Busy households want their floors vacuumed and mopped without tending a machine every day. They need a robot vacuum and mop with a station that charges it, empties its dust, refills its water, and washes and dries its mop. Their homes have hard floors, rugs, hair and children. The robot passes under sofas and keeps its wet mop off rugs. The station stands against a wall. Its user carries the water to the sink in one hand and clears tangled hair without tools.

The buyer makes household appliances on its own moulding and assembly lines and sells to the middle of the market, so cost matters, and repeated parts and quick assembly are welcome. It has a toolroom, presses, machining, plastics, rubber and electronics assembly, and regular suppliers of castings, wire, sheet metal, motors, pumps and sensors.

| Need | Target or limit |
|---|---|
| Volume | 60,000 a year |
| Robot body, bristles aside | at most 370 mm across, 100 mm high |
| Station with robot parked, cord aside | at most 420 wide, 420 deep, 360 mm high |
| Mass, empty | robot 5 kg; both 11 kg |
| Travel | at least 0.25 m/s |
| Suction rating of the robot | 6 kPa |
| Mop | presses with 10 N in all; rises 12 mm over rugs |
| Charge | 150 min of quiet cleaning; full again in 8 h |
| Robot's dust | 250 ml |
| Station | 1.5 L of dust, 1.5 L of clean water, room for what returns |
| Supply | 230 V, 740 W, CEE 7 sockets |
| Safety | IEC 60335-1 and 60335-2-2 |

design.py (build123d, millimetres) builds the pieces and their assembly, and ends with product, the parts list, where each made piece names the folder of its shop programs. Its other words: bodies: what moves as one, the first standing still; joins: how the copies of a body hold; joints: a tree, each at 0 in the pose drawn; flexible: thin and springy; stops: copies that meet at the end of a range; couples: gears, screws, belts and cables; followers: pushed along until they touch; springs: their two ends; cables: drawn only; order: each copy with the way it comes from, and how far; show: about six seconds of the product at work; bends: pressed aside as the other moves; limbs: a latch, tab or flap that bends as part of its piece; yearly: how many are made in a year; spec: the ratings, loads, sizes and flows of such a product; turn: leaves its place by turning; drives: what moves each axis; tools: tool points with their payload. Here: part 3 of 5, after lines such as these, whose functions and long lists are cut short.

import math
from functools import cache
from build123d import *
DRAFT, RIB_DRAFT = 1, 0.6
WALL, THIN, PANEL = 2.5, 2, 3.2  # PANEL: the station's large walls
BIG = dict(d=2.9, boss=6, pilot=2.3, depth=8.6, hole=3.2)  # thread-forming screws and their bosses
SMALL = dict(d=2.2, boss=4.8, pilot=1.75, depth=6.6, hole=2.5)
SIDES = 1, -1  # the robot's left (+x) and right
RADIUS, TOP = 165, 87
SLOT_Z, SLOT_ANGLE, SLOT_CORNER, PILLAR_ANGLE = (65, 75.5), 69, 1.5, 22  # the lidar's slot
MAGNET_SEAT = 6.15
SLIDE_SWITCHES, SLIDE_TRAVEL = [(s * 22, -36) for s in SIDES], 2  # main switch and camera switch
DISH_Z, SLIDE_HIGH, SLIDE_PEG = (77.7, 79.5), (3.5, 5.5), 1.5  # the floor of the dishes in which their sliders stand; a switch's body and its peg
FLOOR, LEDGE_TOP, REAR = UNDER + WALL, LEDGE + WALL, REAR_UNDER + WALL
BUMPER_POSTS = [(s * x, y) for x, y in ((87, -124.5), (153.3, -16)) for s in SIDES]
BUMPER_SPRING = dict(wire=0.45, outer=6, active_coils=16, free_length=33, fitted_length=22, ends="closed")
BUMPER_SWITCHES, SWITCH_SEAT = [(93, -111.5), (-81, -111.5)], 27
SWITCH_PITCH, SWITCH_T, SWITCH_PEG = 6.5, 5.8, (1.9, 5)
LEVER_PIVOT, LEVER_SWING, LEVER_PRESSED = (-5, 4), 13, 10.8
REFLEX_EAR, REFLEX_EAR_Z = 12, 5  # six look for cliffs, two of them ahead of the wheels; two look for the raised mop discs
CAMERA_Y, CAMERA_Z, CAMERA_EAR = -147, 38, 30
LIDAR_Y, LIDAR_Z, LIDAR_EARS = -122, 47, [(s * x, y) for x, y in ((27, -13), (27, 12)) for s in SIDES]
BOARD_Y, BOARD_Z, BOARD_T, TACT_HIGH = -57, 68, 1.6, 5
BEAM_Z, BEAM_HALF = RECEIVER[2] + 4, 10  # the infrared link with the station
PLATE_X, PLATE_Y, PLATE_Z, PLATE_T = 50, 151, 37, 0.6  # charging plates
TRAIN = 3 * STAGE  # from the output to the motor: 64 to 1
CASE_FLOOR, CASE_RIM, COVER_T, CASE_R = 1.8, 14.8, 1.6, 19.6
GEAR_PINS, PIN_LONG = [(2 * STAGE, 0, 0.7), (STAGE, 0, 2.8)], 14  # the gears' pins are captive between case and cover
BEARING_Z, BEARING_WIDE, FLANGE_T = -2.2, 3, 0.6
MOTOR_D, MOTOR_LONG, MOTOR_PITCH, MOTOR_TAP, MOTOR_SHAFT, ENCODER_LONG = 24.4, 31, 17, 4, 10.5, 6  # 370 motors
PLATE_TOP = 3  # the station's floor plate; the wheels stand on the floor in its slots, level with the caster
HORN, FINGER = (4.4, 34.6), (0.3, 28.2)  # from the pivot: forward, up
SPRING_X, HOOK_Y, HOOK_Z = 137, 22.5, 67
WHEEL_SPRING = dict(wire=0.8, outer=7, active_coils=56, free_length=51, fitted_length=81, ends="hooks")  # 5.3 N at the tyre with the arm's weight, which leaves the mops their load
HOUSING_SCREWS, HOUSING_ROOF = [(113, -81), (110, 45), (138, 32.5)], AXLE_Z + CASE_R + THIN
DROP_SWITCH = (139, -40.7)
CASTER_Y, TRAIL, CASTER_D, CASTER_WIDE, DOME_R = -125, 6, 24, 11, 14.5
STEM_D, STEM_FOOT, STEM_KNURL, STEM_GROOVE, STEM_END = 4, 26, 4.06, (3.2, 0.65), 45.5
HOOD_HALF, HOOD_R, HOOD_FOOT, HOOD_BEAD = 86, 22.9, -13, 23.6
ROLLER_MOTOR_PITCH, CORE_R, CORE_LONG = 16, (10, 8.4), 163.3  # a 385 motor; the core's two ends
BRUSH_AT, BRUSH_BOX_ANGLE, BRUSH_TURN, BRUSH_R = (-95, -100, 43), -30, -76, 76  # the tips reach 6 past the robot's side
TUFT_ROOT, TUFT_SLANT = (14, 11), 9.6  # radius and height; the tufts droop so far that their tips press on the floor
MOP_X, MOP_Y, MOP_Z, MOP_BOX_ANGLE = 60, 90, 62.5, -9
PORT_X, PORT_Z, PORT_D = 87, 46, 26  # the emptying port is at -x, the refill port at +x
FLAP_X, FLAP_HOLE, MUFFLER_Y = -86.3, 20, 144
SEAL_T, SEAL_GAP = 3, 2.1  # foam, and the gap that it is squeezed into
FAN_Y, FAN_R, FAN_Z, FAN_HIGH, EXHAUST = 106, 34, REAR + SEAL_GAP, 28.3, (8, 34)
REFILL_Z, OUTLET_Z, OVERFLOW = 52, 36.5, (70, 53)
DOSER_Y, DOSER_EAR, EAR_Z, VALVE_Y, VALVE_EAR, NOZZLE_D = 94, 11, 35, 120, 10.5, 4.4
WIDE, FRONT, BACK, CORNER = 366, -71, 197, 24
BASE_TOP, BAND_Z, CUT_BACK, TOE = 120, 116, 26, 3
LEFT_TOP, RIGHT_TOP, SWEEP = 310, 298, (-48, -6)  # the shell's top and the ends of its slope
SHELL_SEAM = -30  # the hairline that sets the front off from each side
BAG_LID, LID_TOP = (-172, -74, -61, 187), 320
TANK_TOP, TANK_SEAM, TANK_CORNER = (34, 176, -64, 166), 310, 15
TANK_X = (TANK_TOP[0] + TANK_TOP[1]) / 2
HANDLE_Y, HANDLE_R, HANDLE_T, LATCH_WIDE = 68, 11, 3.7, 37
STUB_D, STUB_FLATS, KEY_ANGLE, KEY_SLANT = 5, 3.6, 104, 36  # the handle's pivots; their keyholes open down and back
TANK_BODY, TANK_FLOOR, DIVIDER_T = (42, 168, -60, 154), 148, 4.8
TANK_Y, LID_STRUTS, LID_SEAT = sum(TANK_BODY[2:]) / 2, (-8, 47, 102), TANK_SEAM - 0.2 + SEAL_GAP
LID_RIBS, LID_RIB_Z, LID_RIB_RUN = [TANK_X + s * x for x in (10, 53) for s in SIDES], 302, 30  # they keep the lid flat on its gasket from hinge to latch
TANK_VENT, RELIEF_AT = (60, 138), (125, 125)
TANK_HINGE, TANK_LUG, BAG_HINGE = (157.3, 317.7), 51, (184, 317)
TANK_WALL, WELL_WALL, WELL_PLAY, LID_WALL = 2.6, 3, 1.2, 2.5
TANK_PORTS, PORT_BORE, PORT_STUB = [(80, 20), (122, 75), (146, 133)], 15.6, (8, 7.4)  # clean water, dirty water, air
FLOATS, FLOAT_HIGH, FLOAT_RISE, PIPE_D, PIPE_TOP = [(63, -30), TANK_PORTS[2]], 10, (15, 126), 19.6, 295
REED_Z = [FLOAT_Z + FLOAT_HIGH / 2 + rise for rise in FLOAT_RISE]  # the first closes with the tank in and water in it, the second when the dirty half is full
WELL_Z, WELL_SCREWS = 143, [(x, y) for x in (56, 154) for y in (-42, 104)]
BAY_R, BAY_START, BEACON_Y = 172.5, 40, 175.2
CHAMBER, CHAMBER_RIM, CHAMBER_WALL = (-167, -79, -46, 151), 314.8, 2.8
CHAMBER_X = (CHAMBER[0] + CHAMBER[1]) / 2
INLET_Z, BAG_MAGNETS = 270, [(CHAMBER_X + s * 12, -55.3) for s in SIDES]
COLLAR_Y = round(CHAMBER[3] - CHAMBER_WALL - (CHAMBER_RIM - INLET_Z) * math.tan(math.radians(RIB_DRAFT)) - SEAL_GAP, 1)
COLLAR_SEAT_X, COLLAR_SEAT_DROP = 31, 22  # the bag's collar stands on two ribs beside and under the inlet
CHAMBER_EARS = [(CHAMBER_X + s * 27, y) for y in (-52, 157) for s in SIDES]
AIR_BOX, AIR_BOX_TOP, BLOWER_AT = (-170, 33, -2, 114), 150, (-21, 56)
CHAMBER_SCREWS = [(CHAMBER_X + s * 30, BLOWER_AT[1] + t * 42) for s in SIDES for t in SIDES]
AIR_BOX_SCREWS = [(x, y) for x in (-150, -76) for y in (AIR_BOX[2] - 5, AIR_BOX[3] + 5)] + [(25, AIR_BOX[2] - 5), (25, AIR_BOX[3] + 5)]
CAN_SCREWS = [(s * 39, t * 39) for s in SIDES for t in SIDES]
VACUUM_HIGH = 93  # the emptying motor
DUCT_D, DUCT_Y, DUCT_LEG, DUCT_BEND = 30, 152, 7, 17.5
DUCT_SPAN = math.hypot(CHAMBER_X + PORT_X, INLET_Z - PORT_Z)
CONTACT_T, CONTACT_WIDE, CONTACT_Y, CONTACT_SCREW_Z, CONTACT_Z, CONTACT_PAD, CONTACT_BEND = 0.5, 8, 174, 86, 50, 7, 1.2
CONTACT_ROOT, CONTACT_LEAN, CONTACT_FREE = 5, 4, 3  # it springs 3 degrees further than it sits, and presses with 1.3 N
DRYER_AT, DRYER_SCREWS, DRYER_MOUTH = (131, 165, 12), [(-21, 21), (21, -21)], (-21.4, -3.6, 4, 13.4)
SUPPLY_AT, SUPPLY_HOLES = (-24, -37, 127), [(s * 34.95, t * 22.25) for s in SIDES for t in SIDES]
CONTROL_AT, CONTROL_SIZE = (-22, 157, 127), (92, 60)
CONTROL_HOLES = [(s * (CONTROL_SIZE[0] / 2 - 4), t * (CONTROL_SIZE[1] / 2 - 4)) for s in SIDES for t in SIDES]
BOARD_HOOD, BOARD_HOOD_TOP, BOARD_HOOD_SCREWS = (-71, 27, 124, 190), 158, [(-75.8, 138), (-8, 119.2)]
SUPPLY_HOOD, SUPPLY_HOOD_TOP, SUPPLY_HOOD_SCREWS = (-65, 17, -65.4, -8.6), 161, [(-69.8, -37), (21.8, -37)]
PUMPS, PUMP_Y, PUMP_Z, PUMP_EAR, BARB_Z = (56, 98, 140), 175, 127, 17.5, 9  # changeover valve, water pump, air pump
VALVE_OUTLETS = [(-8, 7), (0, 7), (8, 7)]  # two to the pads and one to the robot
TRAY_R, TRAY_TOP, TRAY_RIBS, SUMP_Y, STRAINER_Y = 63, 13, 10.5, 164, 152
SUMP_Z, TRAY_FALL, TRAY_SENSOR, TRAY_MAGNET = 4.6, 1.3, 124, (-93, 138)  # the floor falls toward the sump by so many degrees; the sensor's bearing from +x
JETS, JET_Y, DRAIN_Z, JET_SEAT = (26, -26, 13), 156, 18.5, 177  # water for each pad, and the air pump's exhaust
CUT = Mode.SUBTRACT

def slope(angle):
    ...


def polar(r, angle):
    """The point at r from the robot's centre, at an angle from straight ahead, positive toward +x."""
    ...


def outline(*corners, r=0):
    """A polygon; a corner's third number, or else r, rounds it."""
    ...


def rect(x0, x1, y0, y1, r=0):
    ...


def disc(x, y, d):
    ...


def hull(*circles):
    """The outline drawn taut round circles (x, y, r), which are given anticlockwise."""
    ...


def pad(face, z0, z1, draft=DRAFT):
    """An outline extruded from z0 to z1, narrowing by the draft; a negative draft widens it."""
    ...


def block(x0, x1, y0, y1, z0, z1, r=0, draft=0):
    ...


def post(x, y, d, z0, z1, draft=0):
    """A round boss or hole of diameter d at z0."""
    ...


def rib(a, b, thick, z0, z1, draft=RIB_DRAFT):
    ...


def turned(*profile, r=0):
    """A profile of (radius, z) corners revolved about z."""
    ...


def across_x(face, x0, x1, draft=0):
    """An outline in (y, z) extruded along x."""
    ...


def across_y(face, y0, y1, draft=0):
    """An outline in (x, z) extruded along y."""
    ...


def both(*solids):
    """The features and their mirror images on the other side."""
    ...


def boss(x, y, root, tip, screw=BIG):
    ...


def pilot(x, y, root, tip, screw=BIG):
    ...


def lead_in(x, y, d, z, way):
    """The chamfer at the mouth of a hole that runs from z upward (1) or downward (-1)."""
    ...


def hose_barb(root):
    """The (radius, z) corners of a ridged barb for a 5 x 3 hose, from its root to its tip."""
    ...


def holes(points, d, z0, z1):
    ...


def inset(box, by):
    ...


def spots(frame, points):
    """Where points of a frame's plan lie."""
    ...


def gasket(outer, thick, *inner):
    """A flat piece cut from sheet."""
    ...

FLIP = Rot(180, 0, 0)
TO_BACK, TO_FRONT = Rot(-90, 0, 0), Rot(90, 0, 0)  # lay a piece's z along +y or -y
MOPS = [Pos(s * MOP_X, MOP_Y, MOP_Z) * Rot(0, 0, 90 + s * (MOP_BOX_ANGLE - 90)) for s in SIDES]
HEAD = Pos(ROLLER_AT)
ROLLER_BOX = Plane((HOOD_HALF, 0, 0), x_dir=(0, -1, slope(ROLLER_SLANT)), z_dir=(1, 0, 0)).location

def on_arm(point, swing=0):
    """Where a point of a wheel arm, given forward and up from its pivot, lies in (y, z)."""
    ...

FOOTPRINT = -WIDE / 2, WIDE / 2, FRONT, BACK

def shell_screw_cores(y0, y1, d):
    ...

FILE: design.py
def hood(box, top, screws, slots):
    """A flame-retardant cover, open below, with a slot (x, y, width, top) where leads pass its wall."""
    with BuildPart() as cover:
        add(block(*box, BASE_TOP, top, 2.8, DRAFT))
        add([pad(hull((x, y, 4.5), (min(max(x, box[0]), box[1]), min(max(y, box[2]), box[3]), 4.6)), BASE_TOP, PUMP_Z + THIN, DRAFT) for x, y in screws])
        add([block(*inset(box, 1.8), BASE_TOP, top - 1.8, 1, DRAFT), *(post(x, y, 6.8, BASE_TOP, PUMP_Z, DRAFT) for x, y in screws), *holes(screws, BIG["hole"], PUMP_Z - 1, PUMP_Z + 3)], mode=CUT)
        add([Pos(x, y) * Rot(0, 0, 90 * (x in box[:2])) * block(-wide / 2, wide / 2, -3.5, 3.5, BASE_TOP, z, 0, DRAFT) for x, y, wide, z in slots], mode=CUT)
    return cover.part


def make_board_hood():
    x0, x1, y0, _ = BOARD_HOOD
    return hood(BOARD_HOOD, BOARD_HOOD_TOP, BOARD_HOOD_SCREWS, [(x0, 169, 14, 155), (-58, y0, 16, 155), (2, y0, 9, 150), (x1, 182, 8, 146), (x1, 165, 8, 155)])

def make_supply_hood():
    return hood(SUPPLY_HOOD, SUPPLY_HOOD_TOP, SUPPLY_HOOD_SCREWS, [(x, SUPPLY_HOOD[3], 7, 158) for x in (-58, 10)])


def shell_openings():
    """Exhaust slots and screw holes in the back."""
    return [across_y(rect(-66, 26, z, z + 3, 1.2), BACK - 5.7, 240, -DRAFT) for z in range(190, 255, 8)] + shell_screw_cores(BACK - 4.2, 240, BIG["hole"])


def bag_hinge_cores():
    return [across_x(disc(*BAG_HINGE, 2), x, x + s * 8) + across_x(disc(*BAG_HINGE, 5), x + s * 8, s * 230) for x, s in ((BAG_LID[0] + 9.5, -1), (BAG_LID[1] - 9.5, 1))]


def make_station_shell(pierced=True):
    a, b = SWEEP
    sky = lambda d: across_y(outline((-200, LEFT_TOP - d), (a, LEFT_TOP - d, 80 - d), (b, RIGHT_TOP - d, 80 + d), (200, RIGHT_TOP - d), (200, 330), (-200, 330)), -100, 220)
    y, z = BAG_HINGE
    with BuildPart() as shell:
        add(block(*FOOTPRINT, BASE_TOP, LID_TOP, CORNER, RIB_DRAFT).cut(sky(0)))
        add(block(*inset(FOOTPRINT, PANEL), BASE_TOP, LID_TOP, CORNER - PANEL, RIB_DRAFT).cut(sky(PANEL)), mode=CUT)
        add([block(x - 3, x + 3, y - 2.5, y + 2.5, LEFT_TOP - 1, z + 2.4, 0, DRAFT) & across_x(outline((y - 2.6, 300), (y + 2.6, 300), (y + 2.3, z + 2.3, 2.2), (y - 2.3, z + 2.3, 2.2)), -200, 0)
             for x in (BAG_LID[0] + 6, BAG_LID[1] - 6)])  # the bag lid's hinge
        add(both(Pos(WIDE / 2, SHELL_SEAM, BASE_TOP) * Rot(0, -RIB_DRAFT, 0) * pad(outline((-0.25, 0), (0.25, -1), (0.25, 1)), -1, LID_TOP - BASE_TOP, 0)), mode=CUT)
        add(holes(BAG_MAGNETS, MAGNET_SEAT, LEFT_TOP - 2, LEFT_TOP), mode=CUT)
        add([block(*inset(CHAMBER, -0.3), 300, 315, 8.3), block(*inset(TANK_BODY, -1), 290, 300, 12), *holes(CHAMBER_EARS, BIG["hole"], 300, 315)], mode=CUT)
        if pierced:
            add(shell_openings() + bag_hinge_cores(), mode=CUT)
    return shell.part


def bag_lid_cores():
    return [across_x(disc(*BAG_HINGE, 2.1), x - s * 12.8, x + s * 30) for x, s in ((BAG_LID[0], -1), (BAG_LID[1], 1))]


def make_bag_lid(pierced=True):
    x0, x1, y0, y1 = BAG_LID
    plan = lambda d: outline((x0 + d, y0 + d, 10 - d), (x1 - d, y0 + d, 10 - d), (x1 - d, y1 - d), (x0 + d, y1 - d))
    with BuildPart() as lid:
        add(pad(plan(0), LEFT_TOP + 0.1, LID_TOP, DRAFT))
        fillet(lid.faces().sort_by(Axis.Z)[-1].edges(), 0.8)
        add(pad(plan(2.2), LEFT_TOP, LID_TOP - LID_WALL, DRAFT), mode=CUT)
        under = LID_TOP - LID_WALL + 0.5  # inner cheeks of the hinge, ribs and the magnets' seats
        add([block(x - 2.2, x + 2.2, y1 - 10, y1 - 1, under, LEFT_TOP + 3, 0, DRAFT) for x in (x0 + 11.4, x1 - 11.4)]
            + [rib((CHAMBER_X - 38, y), (CHAMBER_X + 38, y), 1.5, under, LEFT_TOP + 1.5) for y in (-10, 30, 70, 110)] + holes(BAG_MAGNETS, 8.6, under, LEFT_TOP + 0.1))
        add(holes(BAG_MAGNETS, MAGNET_SEAT, LEFT_TOP, LEFT_TOP + 2.1) + [post(x, y, 5, LEFT_TOP, under - 0.5, DRAFT) for x, y in BAG_MAGNETS], mode=CUT)
        add([block(x - 3.4, x + 3.4, y1 - 7, y1 + 1, LEFT_TOP, LID_TOP + 1, 0, RIB_DRAFT) for x in (x0 + 6, x1 - 6)]
            + [across_x(outline((y1 - 6, LEFT_TOP), (y1 + 1, LEFT_TOP), (y1 + 1, LEFT_TOP + 4)), x0 - 1, x1 + 1)], mode=CUT)  # room for the hinge to open
        if pierced:
            add(bag_lid_cores(), mode=CUT)
    return lid.part


def make_bag_lid_seal():
    return gasket(rect(*inset(CHAMBER, -1.5), 9.5), 4, rect(*inset(CHAMBER, 4.5), 4))


def make_inlet_seal():
    return gasket(disc(0, 0, DUCT_D + 8), SEAL_T, disc(0, 0, DUCT_D - 2))


def chamber_inlet():
    return Pos(CHAMBER_X, 0, INLET_Z) * TO_BACK


def inlet_bores():
    return [chamber_inlet() * post(0, 0, DUCT_D + 0.14, DUCT_Y + DUCT_LEG, DUCT_Y, RIB_DRAFT), chamber_inlet() * post(0, 0, DUCT_D - 3, DUCT_Y, CHAMBER[3] - 4.7, DRAFT)]


def make_bag_chamber(inlet=True):
    """A tub whose rim stands up through the shell to the lid's seal."""
    floor, ceiling, back = AIR_BOX_TOP + SEAL_GAP, LEFT_TOP - PANEL, CHAMBER[3]
    with BuildPart() as chamber:
        add([block(*CHAMBER, ceiling, floor, 8, RIB_DRAFT), block(*CHAMBER, ceiling, CHAMBER_RIM, 8, RIB_DRAFT)])
        add([block(CHAMBER[0] - 8, CHAMBER[1] + 8, -16, 121, ceiling, ceiling - WALL, 3, DRAFT),  # a flange and ribs hold the long walls against the suction
             *(rib((CHAMBER[0] - 7.6, y), (CHAMBER[1] + 7.6, y), 3.4, ceiling, 190, 0.5) for y in (-7, 32, 72, 112))])
        add([pad(hull((x, y, 3.2), (x, y - math.copysign(6, y), 1.5)), ceiling, ceiling - 10, DRAFT) for x, y in CHAMBER_EARS])
        add([block(*inset(CHAMBER, CHAMBER_WALL), CHAMBER_RIM, floor + 2.2, 8 - CHAMBER_WALL, RIB_DRAFT), *(pilot(x, y, 0, ceiling) for x, y in CHAMBER_EARS)], mode=CUT)
        add([rib((CHAMBER_X + x, y), (CHAMBER_X + x, y + 44), 1.5, floor + 1, floor + 7) for x in (-23, 23) for y in (-22, 34, 90)])  # the bag stands clear of the grille
        for x in (CHAMBER_X - COLLAR_SEAT_X, CHAMBER_X + COLLAR_SEAT_X):  # seats for its collar, each with a lip that holds it to the inlet
            add([block(x - 2, x + 2, COLLAR_Y - 6.5, end, floor + 1, top, 0, 0.5) for end, top in ((back - 2, INLET_Z - COLLAR_SEAT_DROP), (COLLAR_Y - 1.2, INLET_Z + 10))])
        grille = [(0, 0)] + [polar(r, 360 / n * k) for r, n in ((8.5, 6), (16.5, 12)) for k in range(n)]
        add(holes(spots(Pos(CHAMBER_X, BLOWER_AT[1]), grille), 6.8, floor - 1, floor + 3)
            + holes([*CHAMBER_SCREWS, (CHAMBER_X, back - 7.5)], BIG["hole"], floor - 1, floor + 3), mode=CUT)  # the last takes the switch's leads, and is closed with resin
        if inlet:
            add(chamber_inlet() * post(0, 0, DUCT_D + 4.4, back - 1.5, DUCT_Y + DUCT_LEG, DRAFT))
            add(inlet_bores(), mode=CUT)
    return chamber.part


def make_air_box():
    """The plenum from the bag chamber's grille to the motor's inlet; the deck is its floor."""
    top, can = AIR_BOX_TOP, spots(Pos(*BLOWER_AT), CAN_SCREWS)
    with BuildPart() as box:
        add(block(*AIR_BOX, BASE_TOP, top, 8, DRAFT))
        add([pad(hull((x, y, 4.6), (x, y + math.copysign(4.5, 50 - y), 4.7)), BASE_TOP, PUMP_Z + THIN, DRAFT) for x, y in AIR_BOX_SCREWS])
        add([block(*inset(AIR_BOX, 2.2), BASE_TOP, top - 2.4, 5.8, DRAFT), *(post(x, y, 6.8, BASE_TOP, PUMP_Z, DRAFT) for x, y in AIR_BOX_SCREWS)], mode=CUT)
        add([rib((AIR_BOX[0] + 10, BLOWER_AT[1] + s * 26), (AIR_BOX[1] - 10, BLOWER_AT[1] + s * 26), THIN, top - 1, BASE_TOP) for s in SIDES])  # prop it and the deck apart
        add([boss(x, y, top - 1, top - 8) for x, y in CHAMBER_SCREWS + can] + holes(CHAMBER_SCREWS, 6.4, top, top + SEAL_GAP))
        add([pilot(x, y, 0, top + SEAL_GAP) for x, y in CHAMBER_SCREWS] + [pilot(x, y, 0, top) for x, y in can] + holes(AIR_BOX_SCREWS, BIG["hole"], PUMP_Z - 1, PUMP_Z + 3)
            + holes([BLOWER_AT, (CHAMBER_X, BLOWER_AT[1])], 40, top - 3, top + 1), mode=CUT)
    return box.part


def make_motor_ring():
    return gasket(disc(0, 0, 66), SEAL_T, disc(0, 0, 41))


def make_motor_can():
    """Holds the emptying motor between two foam rings; the air leaves by the slots in its shoulder."""
    top = VACUUM_HIGH + 2 * SEAL_GAP
    with BuildPart() as can:
        add(turned((47.6, 0), (49.9, 0), (49.1, 48), (37.5, 48), (36.6, top + 2.3), (0, top + 2.3), (0, top), (34.3, top), (35.2, 45.7), (46.8, 45.7)))
        add([pad(hull((x, y, 4), (x * 0.88, y * 0.88, 4.1)), 0, WALL, 0).cut(post(0, 0, 97, -1, 4)) for x, y in CAN_SCREWS])
        add(holes(CAN_SCREWS, BIG["hole"], -1, 4) + [Rot(0, 0, 30 * k) * block(39.3, 45.3, -7, 7, 44, 50, 2) for k in range(12)], mode=CUT)
    return can.part


def make_duct_half(wall=1.6):
    """Half of the dust duct, welded to a second one; its mouths look along -y."""
    x, y = DUCT_SPAN / 2, DUCT_LEG + DUCT_BEND
    path = Wire.make_polygon([(-x, 0), (-x, y), (x, y), (x, 0)], close=False)
    path = path.fillet_2d(DUCT_BEND, path.vertices().group_by(Axis.Y)[-1])
    with BuildPart() as duct:
        with BuildSketch(Plane.XZ) as section:
            with Locations((-x, 0)):
                Circle(DUCT_D / 2)
                if wall:
                    Circle(DUCT_D / 2 - wall, mode=CUT)
                Rectangle(2 * DUCT_D, DUCT_D, align=(Align.CENTER, Align.MAX), mode=CUT)
        sweep(section.sketch, path)
    return duct.part


def make_port_snout():
    """A rubber sleeve in the bay wall's socket, whose lip follows the robot's skirt; along +y from the port's axis."""
    with BuildPart() as snout:
        add(turned((13, 120), (14.57, 120), (14.92, DUCT_Y), (13.35, DUCT_Y), (13.25, DUCT_Y + 6), (12.1, DUCT_Y + 6), (12.2, DUCT_Y - 1), (12.7, DUCT_Y - 2.5)))
        add(TO_BACK.inverse() * Pos(PORT_X, 0, 0) * post(0, 0, 2 * RADIUS - 0.8, -30, 30), mode=CUT)
    return snout.part


def make_refill_nozzle():
    """Along +y: the tip passes the lip seal of the robot's valve and pushes it open, the tail takes the hose and its clip."""
    tip, r = VALVE_Y + 0.6, NOZZLE_D / 2
    with BuildPart() as nozzle:
        add(turned((1, tip), (1.95, tip), (r - 0.02, tip + 2), (r + 0.2, 146), (3.95, 147), (4.06, 160), (5.5, 160), (5.5, 161.6), (2.3, 161.6), (2.18, 168.6), (1.22, 168.6), (0.85, 138)))
    return nozzle.part


def make_dock_contact():
    """A leaf that hangs from its screw and reaches forward to the robot's plate; the origin is the screw's seat."""
    t, r, drop, reach = CONTACT_T, CONTACT_BEND, CONTACT_Z - CONTACT_SCREW_Z, PLATE_Y - CONTACT_Y
    knee = (drop + CONTACT_ROOT) * slope(CONTACT_LEAN)
    back = [(t, -CONTACT_ROOT - t * slope(CONTACT_LEAN / 2), r + t), (knee + t * slope(45 - CONTACT_LEAN / 2), drop - t, r + t), (reach + t, drop - t, r), (reach + t, drop - CONTACT_PAD)]
    with BuildPart() as contact:
        add(across_x(outline((0, 8), (t, 8), *back, (reach, drop - CONTACT_PAD), (reach, drop, r + t), (knee, drop, r), (0, -CONTACT_ROOT, r)), -CONTACT_WIDE / 2, CONTACT_WIDE / 2))
        add(across_y(disc(0, 0, SMALL["hole"]), -1, 1), mode=CUT)
    return contact.part


def tray_floor(down=0):
    """The room over the tray's floor, which falls from all sides to the sump."""
    z = SUMP_Z - down
    return Pos(0, SUMP_Y) * turned((0, z), (6, z), (186, z + 180 * slope(TRAY_FALL)), (186, 30), (0, 30))


def make_wash_tray():
    """Two basins with scrubbing ribs; under each pad, one rib is a trough that a jet fills."""
    plan = lambda d: hull((-MOP_X, MOP_Y, TRAY_R - d), (MOP_X, MOP_Y, TRAY_R - d), (0, SUMP_Y - 9, 16 - d))
    body, basin = pad(plan(0), TRAY_TOP, PLATE_TOP, 2), Pos(MOP_X, MOP_Y) * Rot(0, 0, math.degrees(math.atan2(JET_Y + 2 - MOP_Y, JETS[0] - MOP_X)))
    with BuildPart() as tray:
        ribs = [basin * Rot(0, 0, 60 * k) * rib((12, 0), (57, 0), 1.9, PLATE_TOP, TRAY_RIBS, 2) for k in range(1, 6)]
        studs = [basin * Rot(0, 0, 60 * k) * post(r, 0, 1.2, TRAY_RIBS, TRAY_RIBS + 0.8, 10) for k in range(1, 6) for r in (20, 35, 50)]
        trough = block(8, 90, -4.6, 4.6, PLATE_TOP, TRAY_RIBS, 2, 2) + block(63, 90, -4.6, 4.6, PLATE_TOP, TRAY_TOP + 1, 0, 2)
        add(body)
        add((pad(plan(THIN), TRAY_TOP, PLATE_TOP, 2) & tray_floor()).cut(*both(*ribs, basin * trough.cut(block(9.8, 95, -2.8, 2.8, PLATE_TOP, TRAY_TOP + 2, 1, -2)))), mode=CUT)
        add(both(*studs))
        add(pad(plan(THIN + 0.4), PLATE_TOP, TRAY_TOP, 2).cut(tray_floor(1.8), post(0, SUMP_Y, 70, 0, TRAY_TOP), post(*TRAY_MAGNET, 9, 0, TRAY_TOP)), mode=CUT)
        add(post(*TRAY_MAGNET, MAGNET_SEAT, PLATE_TOP, PLATE_TOP + 2.1), mode=CUT)
    return tray.part


def pickup_bore():
    return across_y(disc(0, DRAIN_Z, 3.2), SUMP_Y, BAY_R + 25, -0.5)


def make_strainer(pierced=True):
    """A comb across the sump's mouth, and behind it the pickup, whose spigot plugs into the drain socket."""
    floor = lambda x: SUMP_Z + (math.hypot(x, SUMP_Y - STRAINER_Y) - 6) * slope(TRAY_FALL)
    with BuildPart() as strainer:
        add([block(-23.5, 23.5, STRAINER_Y - 1.5, STRAINER_Y + 1.5, DRAIN_Z, DRAIN_Z + THIN, 0.5), block(-1.5, 1.5, STRAINER_Y, SUMP_Y, DRAIN_Z, DRAIN_Z + THIN),
             *(block(x - 0.9, x + 0.9, STRAINER_Y - 1.5, STRAINER_Y + 1.5, DRAIN_Z, floor(x) + 0.03, 0, DRAFT) for x in range(-21, 22, 3))])
        add([post(0, SUMP_Y, 7.4, DRAIN_Z, z, DRAFT) for z in (SUMP_Z + 1, DRAIN_Z + 3.4)])
        add(Pos(0, 0, DRAIN_Z) * TO_BACK * turned((0, SUMP_Y), (3, SUMP_Y), (3, BAY_R + 4), (2.3, BAY_R + 5.5), (0, BAY_R + 5.5)))
        add(post(0, SUMP_Y, 4.2, SUMP_Z, DRAIN_Z + 1.9, DRAFT), mode=CUT)
        if pierced:
            add(pickup_bore(), mode=CUT)
    return strainer.part


def make_tank_well():
    """Guides the tank down on to its three ports."""
    with BuildPart() as well:
        add(block(*inset(TANK_BODY, -WELL_PLAY - WELL_WALL), RIGHT_TOP - PANEL, WELL_Z, 11 + WELL_PLAY + WELL_WALL, RIB_DRAFT))
        add(block(*inset(TANK_BODY, -WELL_PLAY), RIGHT_TOP - PANEL, WELL_Z + 2.2, 11 + WELL_PLAY, RIB_DRAFT), mode=CUT)
        add([rib((50, y), (160, y), 1.5, WELL_Z + 1, TANK_FLOOR, 0) for y in (-30, TANK_Y, 149)])
        add(holes(WELL_SCREWS, BIG["hole"], 140, 147) + holes(TANK_PORTS, 14, 140, 147), mode=CUT)
    return well.part


def make_tank_seal():
    """A sleeve for a port's stub, whose lip bears on the bore of the tank's pipe, whatever the tank weighs."""
    r, lip, high = PORT_STUB[0] / 2 - 0.08, PORT_BORE / 2 + 0.25, PORT_STUB[1] - 1.2
    return revolved((r, 0), (r + 1.3, 0), (r + 1.4, high - 1.4), (lip - 0.7, 2.6), (lip, 2.6), (lip, 3), (r + 1.8, high), (r, high))


def tank_cores():
    """The handle's keyhole and the lid's pin hole on each side, and the notch under the latch's catch."""
    keyhole = Pos(HANDLE_Y, TANK_SEAM) * Rot(0, 0, -KEY_SLANT) * (disc(0, 0, STUB_D + 0.2) + rect(0, 13, -STUB_FLATS / 2 - 0.15, STUB_FLATS / 2 + 0.15)).face()
    hollow = Pos(HANDLE_Y, TANK_SEAM) * outline((-6.6, -9.8), (6.6, -9.8), (-0.4, -4.3), (-5.8, -4.3), r=0.8)
    pins = [[*(across_x(face, TANK_X + s * 63.2, TANK_X + s * 110) for face in (keyhole, hollow)), across_x(disc(*TANK_HINGE, 2), TANK_X + s * (TANK_LUG - 4), TANK_X + s * (TANK_LUG + 4.5)),
             across_x(disc(*TANK_HINGE, 4.6), TANK_X + s * (TANK_LUG + 4.5), TANK_X + s * 110)] for s in SIDES]
    return *pins, [across_y(rect(TANK_X - 16, TANK_X + 16, RIGHT_TOP - 1, RIGHT_TOP + 3), TANK_BODY[2], -100, -DRAFT)]


def make_tank(pierced=True):
    """Clean water at -x and dirty water at +x,  so that either hangs under the handle; the band that shows is the front half of its rim."""
    low, top = RIGHT_TOP + 0.3, TANK_SEAM - 0.2
    x0, x1, y0, _ = TANK_TOP
    y, z = TANK_HINGE
    with BuildPart() as tank:
        band = pad(outline((x0, y0, TANK_CORNER), (x1, y0, TANK_CORNER), (x1, HANDLE_Y - 4), (x0, HANDLE_Y - 4)), low, top, RIB_DRAFT)
        add(band.cut(across_x(disc(HANDLE_Y, TANK_SEAM, 2 * HANDLE_R + 1.2), 0, 200), block(x0 + 2.2, x1 - 2.2, y0 + 2.2, HANDLE_Y - 15, top, low + 2.2, 5, RIB_DRAFT) &
                     block(x0 + 2.1, x1 - 2.1, y0 + 2.1, 100, top, low, TANK_CORNER - 2.1, RIB_DRAFT),
                     block(TANK_X - LATCH_WIDE / 2 - 0.4, TANK_X + LATCH_WIDE / 2 + 0.4, -80, y0 + 2.3, low - 1, top + 1, 0, -DRAFT)))
        add([block(*TANK_BODY, low, TANK_FLOOR, 11, RIB_DRAFT), block(*TANK_BODY, low, top, 11, RIB_DRAFT), block(TANK_X - 15, TANK_X + 15, y0 + 2.2, y0 + 5, low, low + 5.5, 0, DRAFT)])
        for s in SIDES:
            add(block(TANK_X + s * 64.9 - 2.1, TANK_X + s * 64.9 + 2.1, 50, 80, low, LID_TOP, 0, RIB_DRAFT)
                & across_x(outline((HANDLE_Y - 9, low), (HANDLE_Y + 9, low), (HANDLE_Y + 5, TANK_SEAM + 6.5, 3), (HANDLE_Y - 6, TANK_SEAM + 6.5, 4.5)), 0, 200))
            add(block(TANK_X + s * TANK_LUG - 3, TANK_X + s * TANK_LUG + 3, 140, 170, low, 330, 0, RIB_DRAFT)
                & across_x(outline((y - 5, low), (y + 2.9, low), (y + 2.5, z + 2.5, 2.4), (y - 2.4, z + 2.5, 2.4), (y - 2.6, top), (y - 4.8, top)), 0, 200))
        room = block(*inset(TANK_BODY, TANK_WALL), top, TANK_FLOOR + 2.4, 11 - TANK_WALL, RIB_DRAFT)
        add(room.cut(rib((TANK_X, -100), (TANK_X, 200), DIVIDER_T, TANK_FLOOR, top + 1, 0.5)), mode=CUT)
        add([post(x, y, PIPE_D, TANK_FLOOR + 1, PIPE_TOP, 0.5) for x, y in TANK_PORTS[1:]] + [post(*TANK_PORTS[0], PIPE_D, TANK_FLOOR + 1, TANK_FLOOR + 11, DRAFT),
             post(*FLOATS[0], PIPE_D, TANK_FLOOR + 1, REED_Z[0] + 13, 2)])  # standpipes, valve seat and the float's post
        add([post(x, y, PORT_BORE, TANK_FLOOR, top, 0.5) for (x, y), top in zip(TANK_PORTS, (TANK_FLOOR + 6, PIPE_TOP + 1, PIPE_TOP + 1))]
            + [lead_in(x, y, PORT_BORE, TANK_FLOOR, 1) for x, y in TANK_PORTS] + [post(*TANK_PORTS[0], 14.1, TANK_FLOOR + 6, TANK_FLOOR + 12, 0.5), post(*FLOATS[0], PIPE_D - 4, TANK_FLOOR, REED_Z[0] + 11, 2)], mode=CUT)
        if pierced:
            add([core for cores in tank_cores() for core in cores], mode=CUT)
    return tank.part


def tank_lid_cores():
    """On each side: the room for the handle's arm, the hinge pin's hole, and the notch by which the pin comes up inside that arm."""
    r, (y, z), ear_end = HANDLE_R + 0.2, TANK_HINGE, TANK_LUG + 7.5
    room = outline((HANDLE_Y - r, TANK_SEAM - r), (190, TANK_SEAM - r), (190, TANK_SEAM + r), (HANDLE_Y - r, TANK_SEAM + r))  # square above, so that the arm can rise
    return [[across_x(room, TANK_X + s * 62.7, TANK_X + s * 110, -RIB_DRAFT), across_x(disc(y, z, 2.1), TANK_X + s * (TANK_LUG + 3), TANK_X + s * 63),
             across_x(rect(y - 4.4, y + 1.2, TANK_SEAM - 2, z + 1.2), TANK_X + s * ear_end, TANK_X + s * 63, -DRAFT)] for s in SIDES]


def make_tank_lid(pierced=True):
    x0, x1, y0, _ = TANK_TOP
    low, seat, top, back = TANK_SEAM + 0.2, LID_SEAT, LID_TOP + 0.5, TANK_HINGE[0] + 2.8
    with BuildPart() as lid:
        add(pad(outline((x0, y0, TANK_CORNER), (x1, y0, TANK_CORNER), (x1, back), (x0, back)), low, top, DRAFT))
        fillet(lid.faces().sort_by(Axis.Z)[-1].edges(), 0.8)
        add(block(*inset(TANK_BODY, -0.2), low, seat, 11.2), mode=CUT)
        groove = outline((x0 + 2.2, y0 + 2.2, TANK_CORNER - 2.2), (x1 - 2.2, y0 + 2.2, TANK_CORNER - 2.2), (x1 - 2.2, HANDLE_Y - 13.2), (x0 + 2.2, HANDLE_Y - 13.2))
        add([block(*inset(TANK_BODY, 3.2), seat, top - LID_WALL, 7.8, DRAFT).cut(rib((TANK_X, -100), (TANK_X, 200), 3, top, low, RIB_DRAFT))]
            + [pad(groove, low, top - 2.2).cut(block(*inset(TANK_BODY, 0.1), top, low - 1, 10.9, DRAFT), block(TANK_X - 21, TANK_X + 21, -80, 0, top, low - 1, 0, DRAFT))]
            + [block(TANK_X - TANK_LUG + 7, TANK_X + TANK_LUG - 7, back - 6.4, back - 2.2, low, top - 2.2, 1, DRAFT)], mode=CUT)
        add([block(TANK_X - LATCH_WIDE / 2 - 0.3, TANK_X + LATCH_WIDE / 2 + 0.3, -80, y0 + 3.8, low - 1, top + 1, 0, -RIB_DRAFT)]
            + [block(TANK_X + s * TANK_LUG - 3.2, TANK_X + s * TANK_LUG + 3.2, back - 7.4, 170, low - 1, top + 1, 0, -RIB_DRAFT) for s in SIDES], mode=CUT)
        for a, b in ((TANK_BODY[0] + 3.35, TANK_X - 1.6), (TANK_X + 1.6, TANK_BODY[1] - 3.35)):  # struts hold the divider and the long walls against the suction
            ends = across_y(outline((a - 3, top - 1), (a - 3, seat + 0.5), (a, seat + 0.5), (a + 0.05, low - 3), (a + 1.5, low - 5), (b - 1.5, low - 5), (b - 0.05, low - 3), (b, seat + 0.5),
                                    (b + 2, seat + 0.5), (b + 2, top - 1)), -60, 150)
            add([ends & rib((0, y), (200, y), 1.6, top, low - 6) for y in LID_STRUTS])
        front, rear = TANK_BODY[2:]
        belly = across_x(outline((front + 1, top - 1), (front + 1, seat + 0.5), (front + 4, seat + 0.5), (front + LID_RIB_RUN, LID_RIB_Z), (rear - LID_RIB_RUN, LID_RIB_Z),
                                 (rear - 4, seat + 0.5), (rear - 2, seat + 0.5), (rear - 2, top - 1)), x0, x1)
        add([belly & rib((x, y0), (x, back), 1.6, top, LID_RIB_Z - 1) for x in LID_RIBS])
        x, y = RELIEF_AT
        add([post(*TANK_VENT, 1.2, top - 3, top + 1), post(x, y, 2.4, top - 3, top + 1), *holes([(x - 3, y), (x + 3, y)], 1.6, top - 3, top + 1)], mode=CUT)
        if pierced:
            add([core for cores in tank_lid_cores() for core in cores], mode=CUT)
    return lid.part


def make_tank_gasket():
    """Round both halves and over the divider."""
    x0, x1, y0, y1 = inset(TANK_BODY, 3.3)
    half = lambda outer, inner: outline((outer, y0, 7.7), (inner, y0, 1), (inner, y1, 1), (outer, y1, 7.7))
    return gasket(rect(*inset(TANK_BODY, 0.25), 10.75), SEAL_T, half(x0, TANK_X - 1.55), half(x1, TANK_X + 1.55))


def make_tank_latch():
    """A spring tab, welded to the lid by its pad; z points out of its face, and y up from the shell."""
    half, high = LATCH_WIDE / 2, LID_TOP + 0.5 - RIGHT_TOP
    with BuildPart() as latch:
        add(pad(outline((-half + 4, 0.4), (half - 4, 0.4), (half, 4.4), (half, high), (-half, high), (-half, 4.4), r=1), 0, -1.4, DRAFT))
        add(block(-half + 1, half - 1, high - 4.5, high - 0.5, -1.4, -3.9, 0, DRAFT))
        add(across_x(outline((0.6, -1.4), (2.9, -1.4), (2.9, -3), (2.3, -3)), -12, 12))
    return latch.part


def make_tank_handle():
    """Its flatted stubs enter the tank's keyholes only past upright, where the lid, once fitted, doesn't let it go."""
    x0, x1, _, back = TANK_TOP
    plan = outline((x0, 40), (x0 + HANDLE_T, 40), (x0 + HANDLE_T, back - 4.2, 1.5), (x1 - HANDLE_T, back - 4.2, 1.5), (x1 - HANDLE_T, 40), (x1, 40), (x1, back, 5), (x0, back, 5))
    with BuildPart() as handle:
        add([pad(plan, TANK_SEAM, TANK_SEAM + s * HANDLE_R, RIB_DRAFT) for s in SIDES])
        add(across_x(rect(0, HANDLE_Y, 280, 340), 0, 200).cut(across_x(disc(HANDLE_Y, TANK_SEAM, 2 * HANDLE_R), 0, 200)), mode=CUT)
        add(block(TANK_X - 63.2, TANK_X + 63.2, 150, 180, TANK_SEAM, 330, 0, -DRAFT), mode=CUT)  # the open lid passes over its bar
        stub = Pos(HANDLE_Y, TANK_SEAM) * Rot(0, 0, -KEY_ANGLE - KEY_SLANT) * (disc(0, 0, STUB_D) & rect(-3, 3, -STUB_FLATS / 2, STUB_FLATS / 2))
        add([across_x(stub, TANK_X + s * 68, TANK_X + s * 63.5) for s in SIDES])
    return handle.part


def make_control_board():
    w, h = CONTROL_SIZE
    return gasket(rect(-w / 2, w / 2, -h / 2, h / 2), BOARD_T, *(disc(x, y, BIG["hole"]) for x, y in CONTROL_HOLES))


# ================================================================ standard parts
def revolved(*profile):
    with BuildPart() as part:
        add(turned(*profile))
    return part.part


def screw(d, length, head, high, point):
    """A pan head screw with a cross recess; the origin is under the head."""
    with BuildPart() as part:
        add(turned((0, -length), (d / 2 - point[0], -length), (d / 2, point[1] - length), (d / 2, 0), (head / 2, 0), (head / 2, high / 2), (0.32 * head, high), (0, high)))
        add([Rot(0, 0, turn) * block(-0.26 * head, 0.26 * head, -0.3, 0.3, high / 2.5, high) for turn in (0, 90)], mode=CUT)
    return part.part


def make_big_screw(length=9.5):
    return screw(BIG["d"], length, 5.5, 2.4, (1.15, 2.32))


def make_long_big_screw():
    return make_big_screw(22)


def make_case_screw():
    return make_big_screw(25)


def make_small_screw(length=6.5):
    return screw(SMALL["d"], length, 4.2, 1.83, (0.88, 1.76))


def make_long_small_screw():
    return make_small_screw(19)


def make_motor_screw(length=5):
    return screw(3, length, 5.6, 2.4, (0.35, 0.36))


def make_hub_screw():
    return make_motor_screw(8)


def make_roller_motor_screw():
    return screw(2.5, 5, 5, 2.1, (0.3, 0.3))


def dowel(d, length):
    return revolved((0, 0), (0.4 * d, 0), (d / 2, d / 10), (d / 2, length - d / 10), (0.4 * d, length), (0, length))


def make_gear_pin():
    return dowel(2, PIN_LONG)


def make_long_pin():
    return dowel(2, 12)


def make_lid_pin():
    return dowel(2, 8)


def make_head_pin():
    return dowel(3, 12)


def make_caster_axle():
    return dowel(3, CASTER_D)


def ring(inner, outer, wide):
    return revolved((inner / 2, 0), (outer / 2, 0), (outer / 2, wide), (inner / 2, wide))


def make_keeper():
    return ring(3.2, 7, 0.5)


def make_clip():
    return gasket(disc(0, 0, 7), 0.6, disc(0, 0, STEM_GROOVE[0]), rect(-1.35, 1.35, 0, 4))


def make_shaft_bearing_inner():
    return ring(6, 7.4, BEARING_WIDE)


def make_shaft_bearing_outer():
    return revolved((3.8, 0), (5, 0), (5, BEARING_WIDE - FLANGE_T), (5.6, BEARING_WIDE - FLANGE_T), (5.6, BEARING_WIDE), (3.8, BEARING_WIDE))


def make_stub_bearing_inner():
    return ring(4, 5.6, BEARING_WIDE)


def make_stub_bearing_outer():
    return ring(5.8, 8, BEARING_WIDE)


def make_drive_bearing_inner():
    return ring(10, 11.6, 4)


def make_drive_bearing_outer():
    return ring(11.8, 15, 4)


def make_idle_bearing_inner():
    return ring(8, 10.6, 5)


def make_idle_bearing_outer():
    return ring(11, 16, 5)


def make_float_ring(inner=16, cord=4):
    with BuildPart() as o_ring:
        Torus((inner + cord) / 2, cord / 2)
    return o_ring.part


def make_hose_clip():
    return ring(5, 5.9, 2.5)


def make_magnet():
    return revolved((0, 0), (3, 0), (3, 2), (0, 2))


def make_foot():
    return revolved((0, -1.5), (4.2, -1.5), (5, 0), (0, 0))


# ================================================================ bought units of the robot
def motor_can(d, length, boss_d, shaft, thread, pitch, encoder=0):
    """The face lies on z = 0 and the shaft points to +z."""
    with BuildPart() as can:
        add(turned((0, -length), (d / 2, -length), (d / 2, 0, 0.6), (boss_d / 2, 0), (boss_d / 2, 1.6), (0, 1.6)))
        if encoder:
            add(post(0, 0, d - 2.4, -length, -length - encoder, 5))
        add([post(0, 0, shaft + 0.06, -12.1, 2), *holes([(0, s * pitch / 2) for s in SIDES], thread, 0, -MOTOR_TAP)], mode=CUT)
    return can.part


def make_wheel_motor():
    return motor_can(MOTOR_D, MOTOR_LONG, 6.4, 2, 3, MOTOR_PITCH, ENCODER_LONG)


def make_mop_motor():
    return motor_can(MOTOR_D, MOTOR_LONG, 6.4, 2, 3, MOTOR_PITCH)


def make_brush_motor():
    return motor_can(MOTOR_D, 15, 6.4, 2, 3, MOTOR_PITCH)


def make_roller_motor():
    return motor_can(27.7, 37.8, 10, 2.3, 2.5, ROLLER_MOTOR_PITCH)


def make_rotor():
    return revolved((0, -12), (1, -12), (1, MOTOR_SHAFT - 0.3), (0.7, MOTOR_SHAFT), (0, MOTOR_SHAFT))


def make_roller_rotor():
    return revolved((0, -12), (1.15, -12), (1.15, 10.4), (0.85, 10.7), (0, 10.7))


def make_microswitch():
    """Lying flat on its two pegs, with the lever toward +y."""
    return gasket(rect(-6.4, 6.4, -1.5, 5, 0.4), SWITCH_T, *(disc(s * SWITCH_PITCH / 2, 0, 2) for s in SIDES), disc(*LEVER_PIVOT, 1.24), Pos(LEVER_PIVOT) * rect(-0.17, 0.42, 0, 2))


def make_microswitch_lever(pressed=0):
    blade = outline((-0.15, 0), (0.15, 0), (0.15, 1.3), (10.1, 3.6), (10, 3.9), (-0.15, 1.55))
    with BuildPart() as lever:
        add([Pos(LEVER_PIVOT) * Rot(0, 0, -pressed) * pad(face, 1.1, SWITCH_T - 1.1, 0) for face in (disc(0, 0, 1.2), blade)])
    return lever.part


def make_pressed_lever():
    return make_microswitch_lever(LEVER_PRESSED)


def make_tact_switch():
    with BuildPart() as body:
        add([block(-3, 3, -3, 3, 0, 3.5), *(block(-4.5, 4.5, s * 2.25 - 0.35, s * 2.25 + 0.35, 0, 0.3) for s in SIDES)])
        add(post(0, 0, 3.6, 1.25, 4), mode=CUT)
    return body.part


def make_tact_button():
    return revolved((0, 1.5), (1.75, 1.5), (1.75, TACT_HIGH), (0, TACT_HIGH))

def make_slide_switch():
    with BuildPart() as body:
        add([block(-4.5, 4.5, -1.8, 1.8, 0, SLIDE_HIGH[0]), *(block(x - 0.3, x + 0.3, -3.5, 3.5, 0, 0.3) for x in (-2.5, 0, 2.5))])
        half = SLIDE_PEG / 2 + 0.04
        add(block(-half - SLIDE_TRAVEL / 2, half + SLIDE_TRAVEL / 2, -half, half, 1.5, 4), mode=CUT)
    return body.part


def make_slide_peg():
    with BuildPart() as peg:
        add(block(-SLIDE_PEG / 2, SLIDE_PEG / 2, -SLIDE_PEG / 2, SLIDE_PEG / 2, 1.53, SLIDE_HIGH[1]))
    return peg.part


def ear(x, y, z, screw, toward):
    """A flat lug with a screw hole, reaching back to the point that it is fast to."""
    return pad(hull((x, y, screw["boss"] / 2), (*toward, screw["boss"] / 2 + 0.1)), z, z + THIN, 0).cut(post(x, y, screw["hole"], z, z + THIN))


def make_reflex_sensor():
    with BuildPart() as sensor:
        add([block(-8, 8, -4, 4, 0, 8, 1), block(-6, 6, -2.5, 2.5, 0, -1.5, 1), ear(REFLEX_EAR, 0, REFLEX_EAR_Z, SMALL, (6, 0))])
        add(holes([(-3, 0), (3, 0)], 3.2, -1.5, 0), mode=CUT)
    return sensor.part


def make_wall_sensor():
    with BuildPart() as sensor:
        add(block(-5, 5, -3, 3, 0, 9, 1))
        add([across_y(disc(s * 2.4, 5.5, 3.2), -3, -2) for s in SIDES], mode=CUT)
    return sensor.part


def make_receiver():
    """A receiver on each side of an emitter; a pin of the chassis enters its underside."""
    with BuildPart() as receiver:
        add([block(-BEAM_HALF - 1, BEAM_HALF + 1, 3.5, 9.5, 0, 8, 1), ear(0, 0, 0, BIG, (0, 5)), *(across_y(disc(x, 4, 4.5), 9, 11) for x in (-7, 0, 7))])
        add(post(0, 7, 1.8, 0, 2), mode=CUT)
    return receiver.part


def make_carpet_sensor():
    return revolved((0, 0), (5.95, 0), (5.95, 9, 0.5), (0, 9))


def make_speaker():
    return revolved((0, 1), (8, 0), (10, 0), (10, 2.6), (5.5, 2.6), (5.5, 4), (0, 4))


def make_camera():
    """A camera between two line lasers; the origin is between the ears."""
    with BuildPart() as camera:
        add([block(-25, 25, -6, 5, -2, 15, 2), *(ear(s * CAMERA_EAR, 0, 0, BIG, (s * 23, 0)) for s in SIDES)])
        add([across_y(disc(x, 6.5, d), -6, -4.5, 20) for x, d in ((-18, 6), (0, 9), (18, 6))], mode=CUT)
    return camera.part


def make_lidar_base():
    with BuildPart() as base:
        add([post(0, 0, 38, 0, 15), *(ear(x, y, 0, BIG, (x * 0.55, y * 0.55)) for x, y in LIDAR_EARS)])
        add(post(0, 0, 10.1, 6, 15), mode=CUT)
    return base.part


def make_lidar_rotor():
    with BuildPart() as rotor:
        add(turned((0, 6.1), (5, 6.1), (5, 15.3), (17.5, 15.3), (17.5, 32, 2), (0, 32)))
        add([across_y(disc(s * 5, sum(SLOT_Z) / 2 - LIDAR_Z, 7.5), -18, -13) for s in SIDES], mode=CUT)
    return rotor.part


def make_battery():
    with BuildPart() as pack:
        add(across_x(rect(-18.5, 18.5, 0, 37, 9), -66.5, 66.5))
    return pack.part


def make_battery_socket():
    """Snaps into a panel from above; the origin is on the panel, and the plug comes from below."""
    with BuildPart() as socket:
        add([block(-3.5, 3.5, -5.1, 5.1, -8, 6), block(-5, 5, -6.6, 6.6, 0, 1.2), across_x(outline((-5.7, -THIN - 0.05), (5.7, -THIN - 0.05), (5, -6), (-5, -6)), -2, 2)])
        add(block(-2.38, 2.38, -4.28, 4.28, -8, -2), mode=CUT)
    return socket.part


def make_battery_plug():
    """With a key rib."""
    with BuildPart() as plug:
        add([block(-2.4, 2.4, -4.3, 4.3, -15, -2), block(-4, 0, -1.5, 1.5, -13, -8.2)])
    return plug.part


def impeller(hub, outer, high, blades):
    """Blades on a back plate, with a stub shaft below z = 0."""
    with BuildPart() as wheel:
        add([post(0, 0, 2 * outer, 0, 1.2), post(0, 0, 4, -3, high / 2)])
        add([Rot(0, 0, 360 / blades * k) * rib((hub, 0), (0.85 * outer, 0.45 * outer), 1, 1, high, 0) for k in range(blades)])
    return wheel.part


def make_fan():
    """The motor is below; the air comes in from above and leaves along +y."""
    reach = MUFFLER_Y - FAN_Y
    with BuildPart() as fan:
        add([post(0, 0, 2 * FAN_R, 0, FAN_HIGH), block(*EXHAUST, 0, reach, 4, FAN_HIGH - 2)])
        add([post(0, 0, 2 * FAN_R - 4, 12, FAN_HIGH - THIN), post(0, 0, 29, 20, 30), post(0, 0, 4.1, 9.4, 13), block(EXHAUST[0] + 1.5, EXHAUST[1] - 2.5, 0, reach, 12, FAN_HIGH - 3.5)], mode=CUT)
    return fan.part


def make_fan_impeller():
    return impeller(11, 27, 13, 9)


def make_filter():
    """Pleated paper in a frame; z points along the air's way."""
    half, high, deep, pleats = 34, 31.2, 7.6, 16
    folds = [(-half + 1.5 + (half - 1.5) / pleats * k, -0.6 - (deep - 1.8) * (k % 2)) for k in range(2 * pleats + 1)]
    with BuildPart() as element:
        add(block(-half, half, 0, high, 0, deep))
        add(block(2 - half, half - 2, 4, high - 1.5, 0, deep), mode=CUT)
        add(TO_BACK * pad(outline(*folds, *((x, y - 0.6) for x, y in folds[::-1])), 3.5, high - 1, 0))
    return element.part


def make_doser():
    """Along y about its axis: one barb takes water in, and two give it to the pads."""
    with BuildPart() as pump:
        add([across_y(disc(0, 0, 12), -16, 16), across_y(disc(0, 0, 4), -21, -16), *(across_y(disc(0, s * 3, 3), 16, 20) for s in SIDES), ear(DOSER_EAR, 0, EAR_Z - OUTLET_Z, SMALL, (3, 0))])
    return pump.part


def make_refill_valve():
    """Along y about its axis: the station's nozzle enters the funnel, passes the lip seal and lifts the poppet."""
    with BuildPart() as valve:
        add([TO_BACK * turned((0, -8), (2, -8), (2, -3), (6, -3), (6, 11), (0, 11)), *(ear(s * VALVE_EAR, 0, -1, BIG, (s * 3, 0)) for s in SIDES)])
        add(TO_BACK * turned((0, 0.6), (2.8, 0.6), (2.8, 3.5), (4.5, 3.5), (4.5, 6.5), (2.8, 6.5), (2.8, 7.3), (5.4, 11), (0, 11)), mode=CUT)
    return valve.part


def make_refill_seal():
    return ring(NOZZLE_D - 0.5, 9, 3)


def make_tuft():
    length = (BRUSH_R - TUFT_ROOT[0]) / math.cos(math.radians(TUFT_SLANT))
    with BuildPart() as tuft:
        add(post(0, 0, 2.4, 0, 9))
        loft([Pos(0, 0, 9) * disc(0, 0, 2.4), Pos(-1.2, 0, length) * disc(0, 0, 3.4)])
    return tuft.part


# ================================================================ bought units of the station
def make_vacuum_motor():
    """The air comes in from below and leaves by the holes in the shoulder."""
    with BuildPart() as motor:
        add(turned((19, 0), (46, 0, 4), (46, 38, 2), (30, 38), (30, VACUUM_HIGH, 3), (0, VACUUM_HIGH), (0, 20), (44, 20), (44, THIN), (19, THIN)))
        add(holes([polar(38, 45 * k) for k in range(8)], 10, 19, 39) + [post(0, 0, 4.1, 19, 22.6)], mode=CUT)
    return motor.part


def make_vacuum_impeller():
    return impeller(16, 42, 16, 9)


def make_bag():
    """Fleece, with a card collar that stands on the chamber's seats; the origin is in the collar's face, on the inlet's axis."""
    body = lambda d: block(d - 36, 36 - d, d - 184, -8 - d, AIR_BOX_TOP + SEAL_GAP + 7 - INLET_Z + d, 32 - d, 10 - d)
    collar = rect(-33, 33, -COLLAR_SEAT_DROP, 34, 1) + rect(1.5 - COLLAR_SEAT_X, COLLAR_SEAT_X - 1.5, -30, 0, 2)  # its tongue goes between the seats
    with BuildPart() as bag:
        add([body(0), across_y(collar, 0, -THIN), across_y(disc(0, 0, DUCT_D + 2), -1, -8.5)])
        add([body(0.6), across_y(disc(0, 0, DUCT_D - 3), 1, -10)], mode=CUT)
    return bag.part


def make_power_supply():
    """Mains at -x, output at +x."""
    with BuildPart() as supply:
        add([block(-38.1, 38.1, -25.4, 25.4, 0, BOARD_T), block(-3, 18.3, -5.6, 9.6, 1, 25), block(0, 15.2, -12.2, 16.2, 1, 22.6), block(-25.5, -15.6, -16.3, -4, 1, 18),
             post(-12.2, 10.2, 13, 1, 23.6), *holes([(23.6, s * 8.6) for s in SIDES], 8.4, 1, 18.9), *both(block(31.6, 37.6, -6, 6, 1, 10))])
        add(holes(SUPPLY_HOLES, BIG["hole"], -1, 3), mode=CUT)
    return supply.part


def fluid_unit(d, high, ports):
    """A head with hose barbs toward -y under a motor or coil, on two ears."""
    with BuildPart() as unit:
        add([block(-13.5, 13.5, -13.5, 13.5, 0, 18, 4), post(0, 0, d, 18, high), *(ear(s * PUMP_EAR, 0, 0, BIG, (s * 10, 0)) for s in SIDES),
             *(Pos(x, 0, BARB_Z) * TO_FRONT * turned((0, 13), *hose_barb(13), (0, 20)) for x in ports)])
    return unit.part


def make_pump():
    return fluid_unit(MOTOR_D, 58, (-6, 6))


def make_changeover_valve():
    """Its outlets point down through the deck."""
    with BuildPart() as valve:
        add([fluid_unit(20, 44, (0,)), *(Pos(x, y) * FLIP * turned((0, 0), *hose_barb(0), (0, 7)) for x, y in VALVE_OUTLETS)])
    return valve.part


def make_dryer():
    """Draws in from above and blows along -y."""
    with BuildPart() as blower:
        add([post(0, 0, 50, 0, 15), block(-22.6, -2.4, -25, 0, 0.4, 14.6, 1), *(pad(hull((x, y, 3.4), (x * 0.7, y * 0.7, 3.5)), 0, 15, 0) for x, y in DRYER_SCREWS)])
        add([post(0, 0, 47, 4, 13.8), post(0, 0, 30, 13, 16), post(0, 0, 4.1, 1.4, 5), block(*DRYER_MOUTH[:2], -26, 0, *DRYER_MOUTH[2:]), *holes(DRYER_SCREWS, BIG["hole"], 0, 15)], mode=CUT)
    return blower.part


def make_dryer_impeller():
    return impeller(12, 21, 8.6, 15)


def make_beacon():
    """A left and a right beam, each with its own code, and a receiver between them; it looks along -z."""
    with BuildPart() as beacon:
        add(block(-BEAM_HALF + 0.05, BEAM_HALF - 0.05, -3.95, 3.95, 0, 8, 1))
        add(holes([(-6, 0), (0, 0), (6, 0)], 4.5, 0, 4), mode=CUT)
    return beacon.part


def make_wash_jet():
    """Along +y through the bay wall: the hose is pushed in from above, and the water leaves downward."""
    with BuildPart() as jet:
        add([post(0, 0, 6, JET_Y, JET_SEAT), block(-4.5, 4.5, -7, 4.5, JET_SEAT, JET_SEAT + 10, 2)])
        add([across_y(disc(0, JET_SEAT + 5, 5), -8, -1), across_y(disc(0, JET_Y + 2, 2), 0, 4)], mode=CUT)
    return jet.part


def make_tray_sensor():
    with BuildPart() as sensor:
        add(block(0, 6, -9, 9, 0, 10, 1))
    return sensor.part


def make_relief_valve():
    """The origin is under the lid."""
    return revolved((0, -1.2), (2, -1.2), (5, -0.3), (5, 0), (1.23, 0), (1.23, LID_WALL), (0, LID_WALL))


def make_tank_port():
    """A push-in elbow for a 5 mm hose from +x, with a flange and a stub over the well's floor and a barb under it; the origin is on that floor."""
    r, high = PORT_STUB[0] / 2, PORT_STUB[1]
    with BuildPart() as port:
        add(turned((0, -14), (6.8, -14), (6.8, -5), (7.4, -2.25), (7.02, -2.25), (7.02, 0), (8, 0), (8, 1.2), (r, 1.2), (r, high), (2.5, high), (2.5, -10), (0, -10)))
        add(across_x(disc(0, PUMP_Z + BARB_Z - WELL_Z - 2.2, 5), 0, 8), mode=CUT)
    return port.part


def make_tank_valve():
    return revolved((0, 2), (2, 2), (2, 0), (7.15, 0), (7.1, 5), (7.7, 5), (6.6, 7), (0, 7))


def make_float():
    return ring(20.8, 32, FLOAT_HIGH)


def make_reed_sensor():
    """The reed runs along y, which stands upright on a wall, parallel to its magnet's axis."""
    with BuildPart() as sensor:
        add(block(-3, 3, -9, 9, 0, 4, 1))
    return sensor.part


def make_strain_relief():
    """For a hole of 11.1 with flats 10 apart; the head is on +z."""
    with BuildPart() as bush:
        add(turned((3, -9), (4.65, -9), (6, -PANEL - 0.05), (5.45, -PANEL - 0.05), (5.45, 0), (7, 0), (7, 6, 0.8), (3, 6)))
        add([block(-8, 8, s * 4.9, s * 8, -10, 0) for s in SIDES], mode=CUT)
    return bush.part


def make_plug():
    """CEE 7/17; the pins point to -z."""
    with BuildPart() as plug:
        add([turned((0, 0), (18.4, 0), (18.4, 17.5), (19.25, 17.5), (19.25, 21.5), (9, 38), (6.2, 38), (5, 62), (0, 62)), *holes([(s * 9.5, 0) for s in SIDES], 4.8, 0, -19)])
        add([block(-3.75, 3.75, s * 7, s * 20, 0, 17.5) for s in SIDES], mode=CUT)
    return plug.part

# ================================================================ assembly
def at(points, z, turn=Location()):
    return [Pos(x, y, z) * turn for x, y in points]


def within(frames, points, z, turn=Location()):
    return [frame * place for frame in frames for place in at(points, z, turn)]


def pair(x, y):
    return [(s * x, y) for s in SIDES]


def mirrored(points):
    return [(s * x, y) for s in SIDES for x, y in points]


def shifted(points, x, y):
    return [(x + a, y + b) for a, b in points]


AXIS, MOTOR_AXIS = [(0, 0)], [(TRAIN, 0)]
HALF_TURN, OUTWARD = Rot(0, 0, 180), [Rot(0, s * 90, 0) for s in SIDES]
LID_OF_CASE, BOARD_TOP = CASE_RIM + COVER_T, BOARD_Z + BOARD_T
CASTER, DRIVE = Pos(0, CASTER_Y - TRAIL), HEAD * ROLLER_BOX
ROLLER = DRIVE * Pos(0, 0, -HOOD_HALF)
SPINDLES = [Pos(0, 0, -MOP_Z) * frame for frame in MOPS]
SWEEPER = Pos(BRUSH_AT[:2]) * Rot(0, 0, BRUSH_TURN)
SPRING_ENDS = [((s * SPRING_X, on_arm(HORN)[0] + 3.4, HOOK_Z), (s * SPRING_X, on_arm(HORN)[0] + 3.4 + WHEEL_SPRING["fitted_length"], HOOK_Z)) for s in SIDES]
BUMPER_SEATS = [((x, y + 3, LEDGE_TOP + 3.1), (x, y + 3 + BUMPER_SPRING["fitted_length"], LEDGE_TOP + 3.1)) for x, y in BUMPER_POSTS[2:]]
BAG_AT = CHAMBER_X, COLLAR_Y, INLET_Z
DUCT = Plane(((CHAMBER_X - PORT_X) / 2, DUCT_Y, (INLET_Z + PORT_Z) / 2), x_dir=(CHAMBER_X + PORT_X, 0, INLET_Z - PORT_Z), z_dir=(PORT_Z - INLET_Z, 0, CHAMBER_X + PORT_X)).location
SWITCHES = at(BUMPER_SWITCHES, SWITCH_SEAT, HALF_TURN) + at(pair(*DROP_SWITCH), HOUSING_ROOF, HALF_TURN)
BAG_SWITCH_Z = INLET_Z - 36
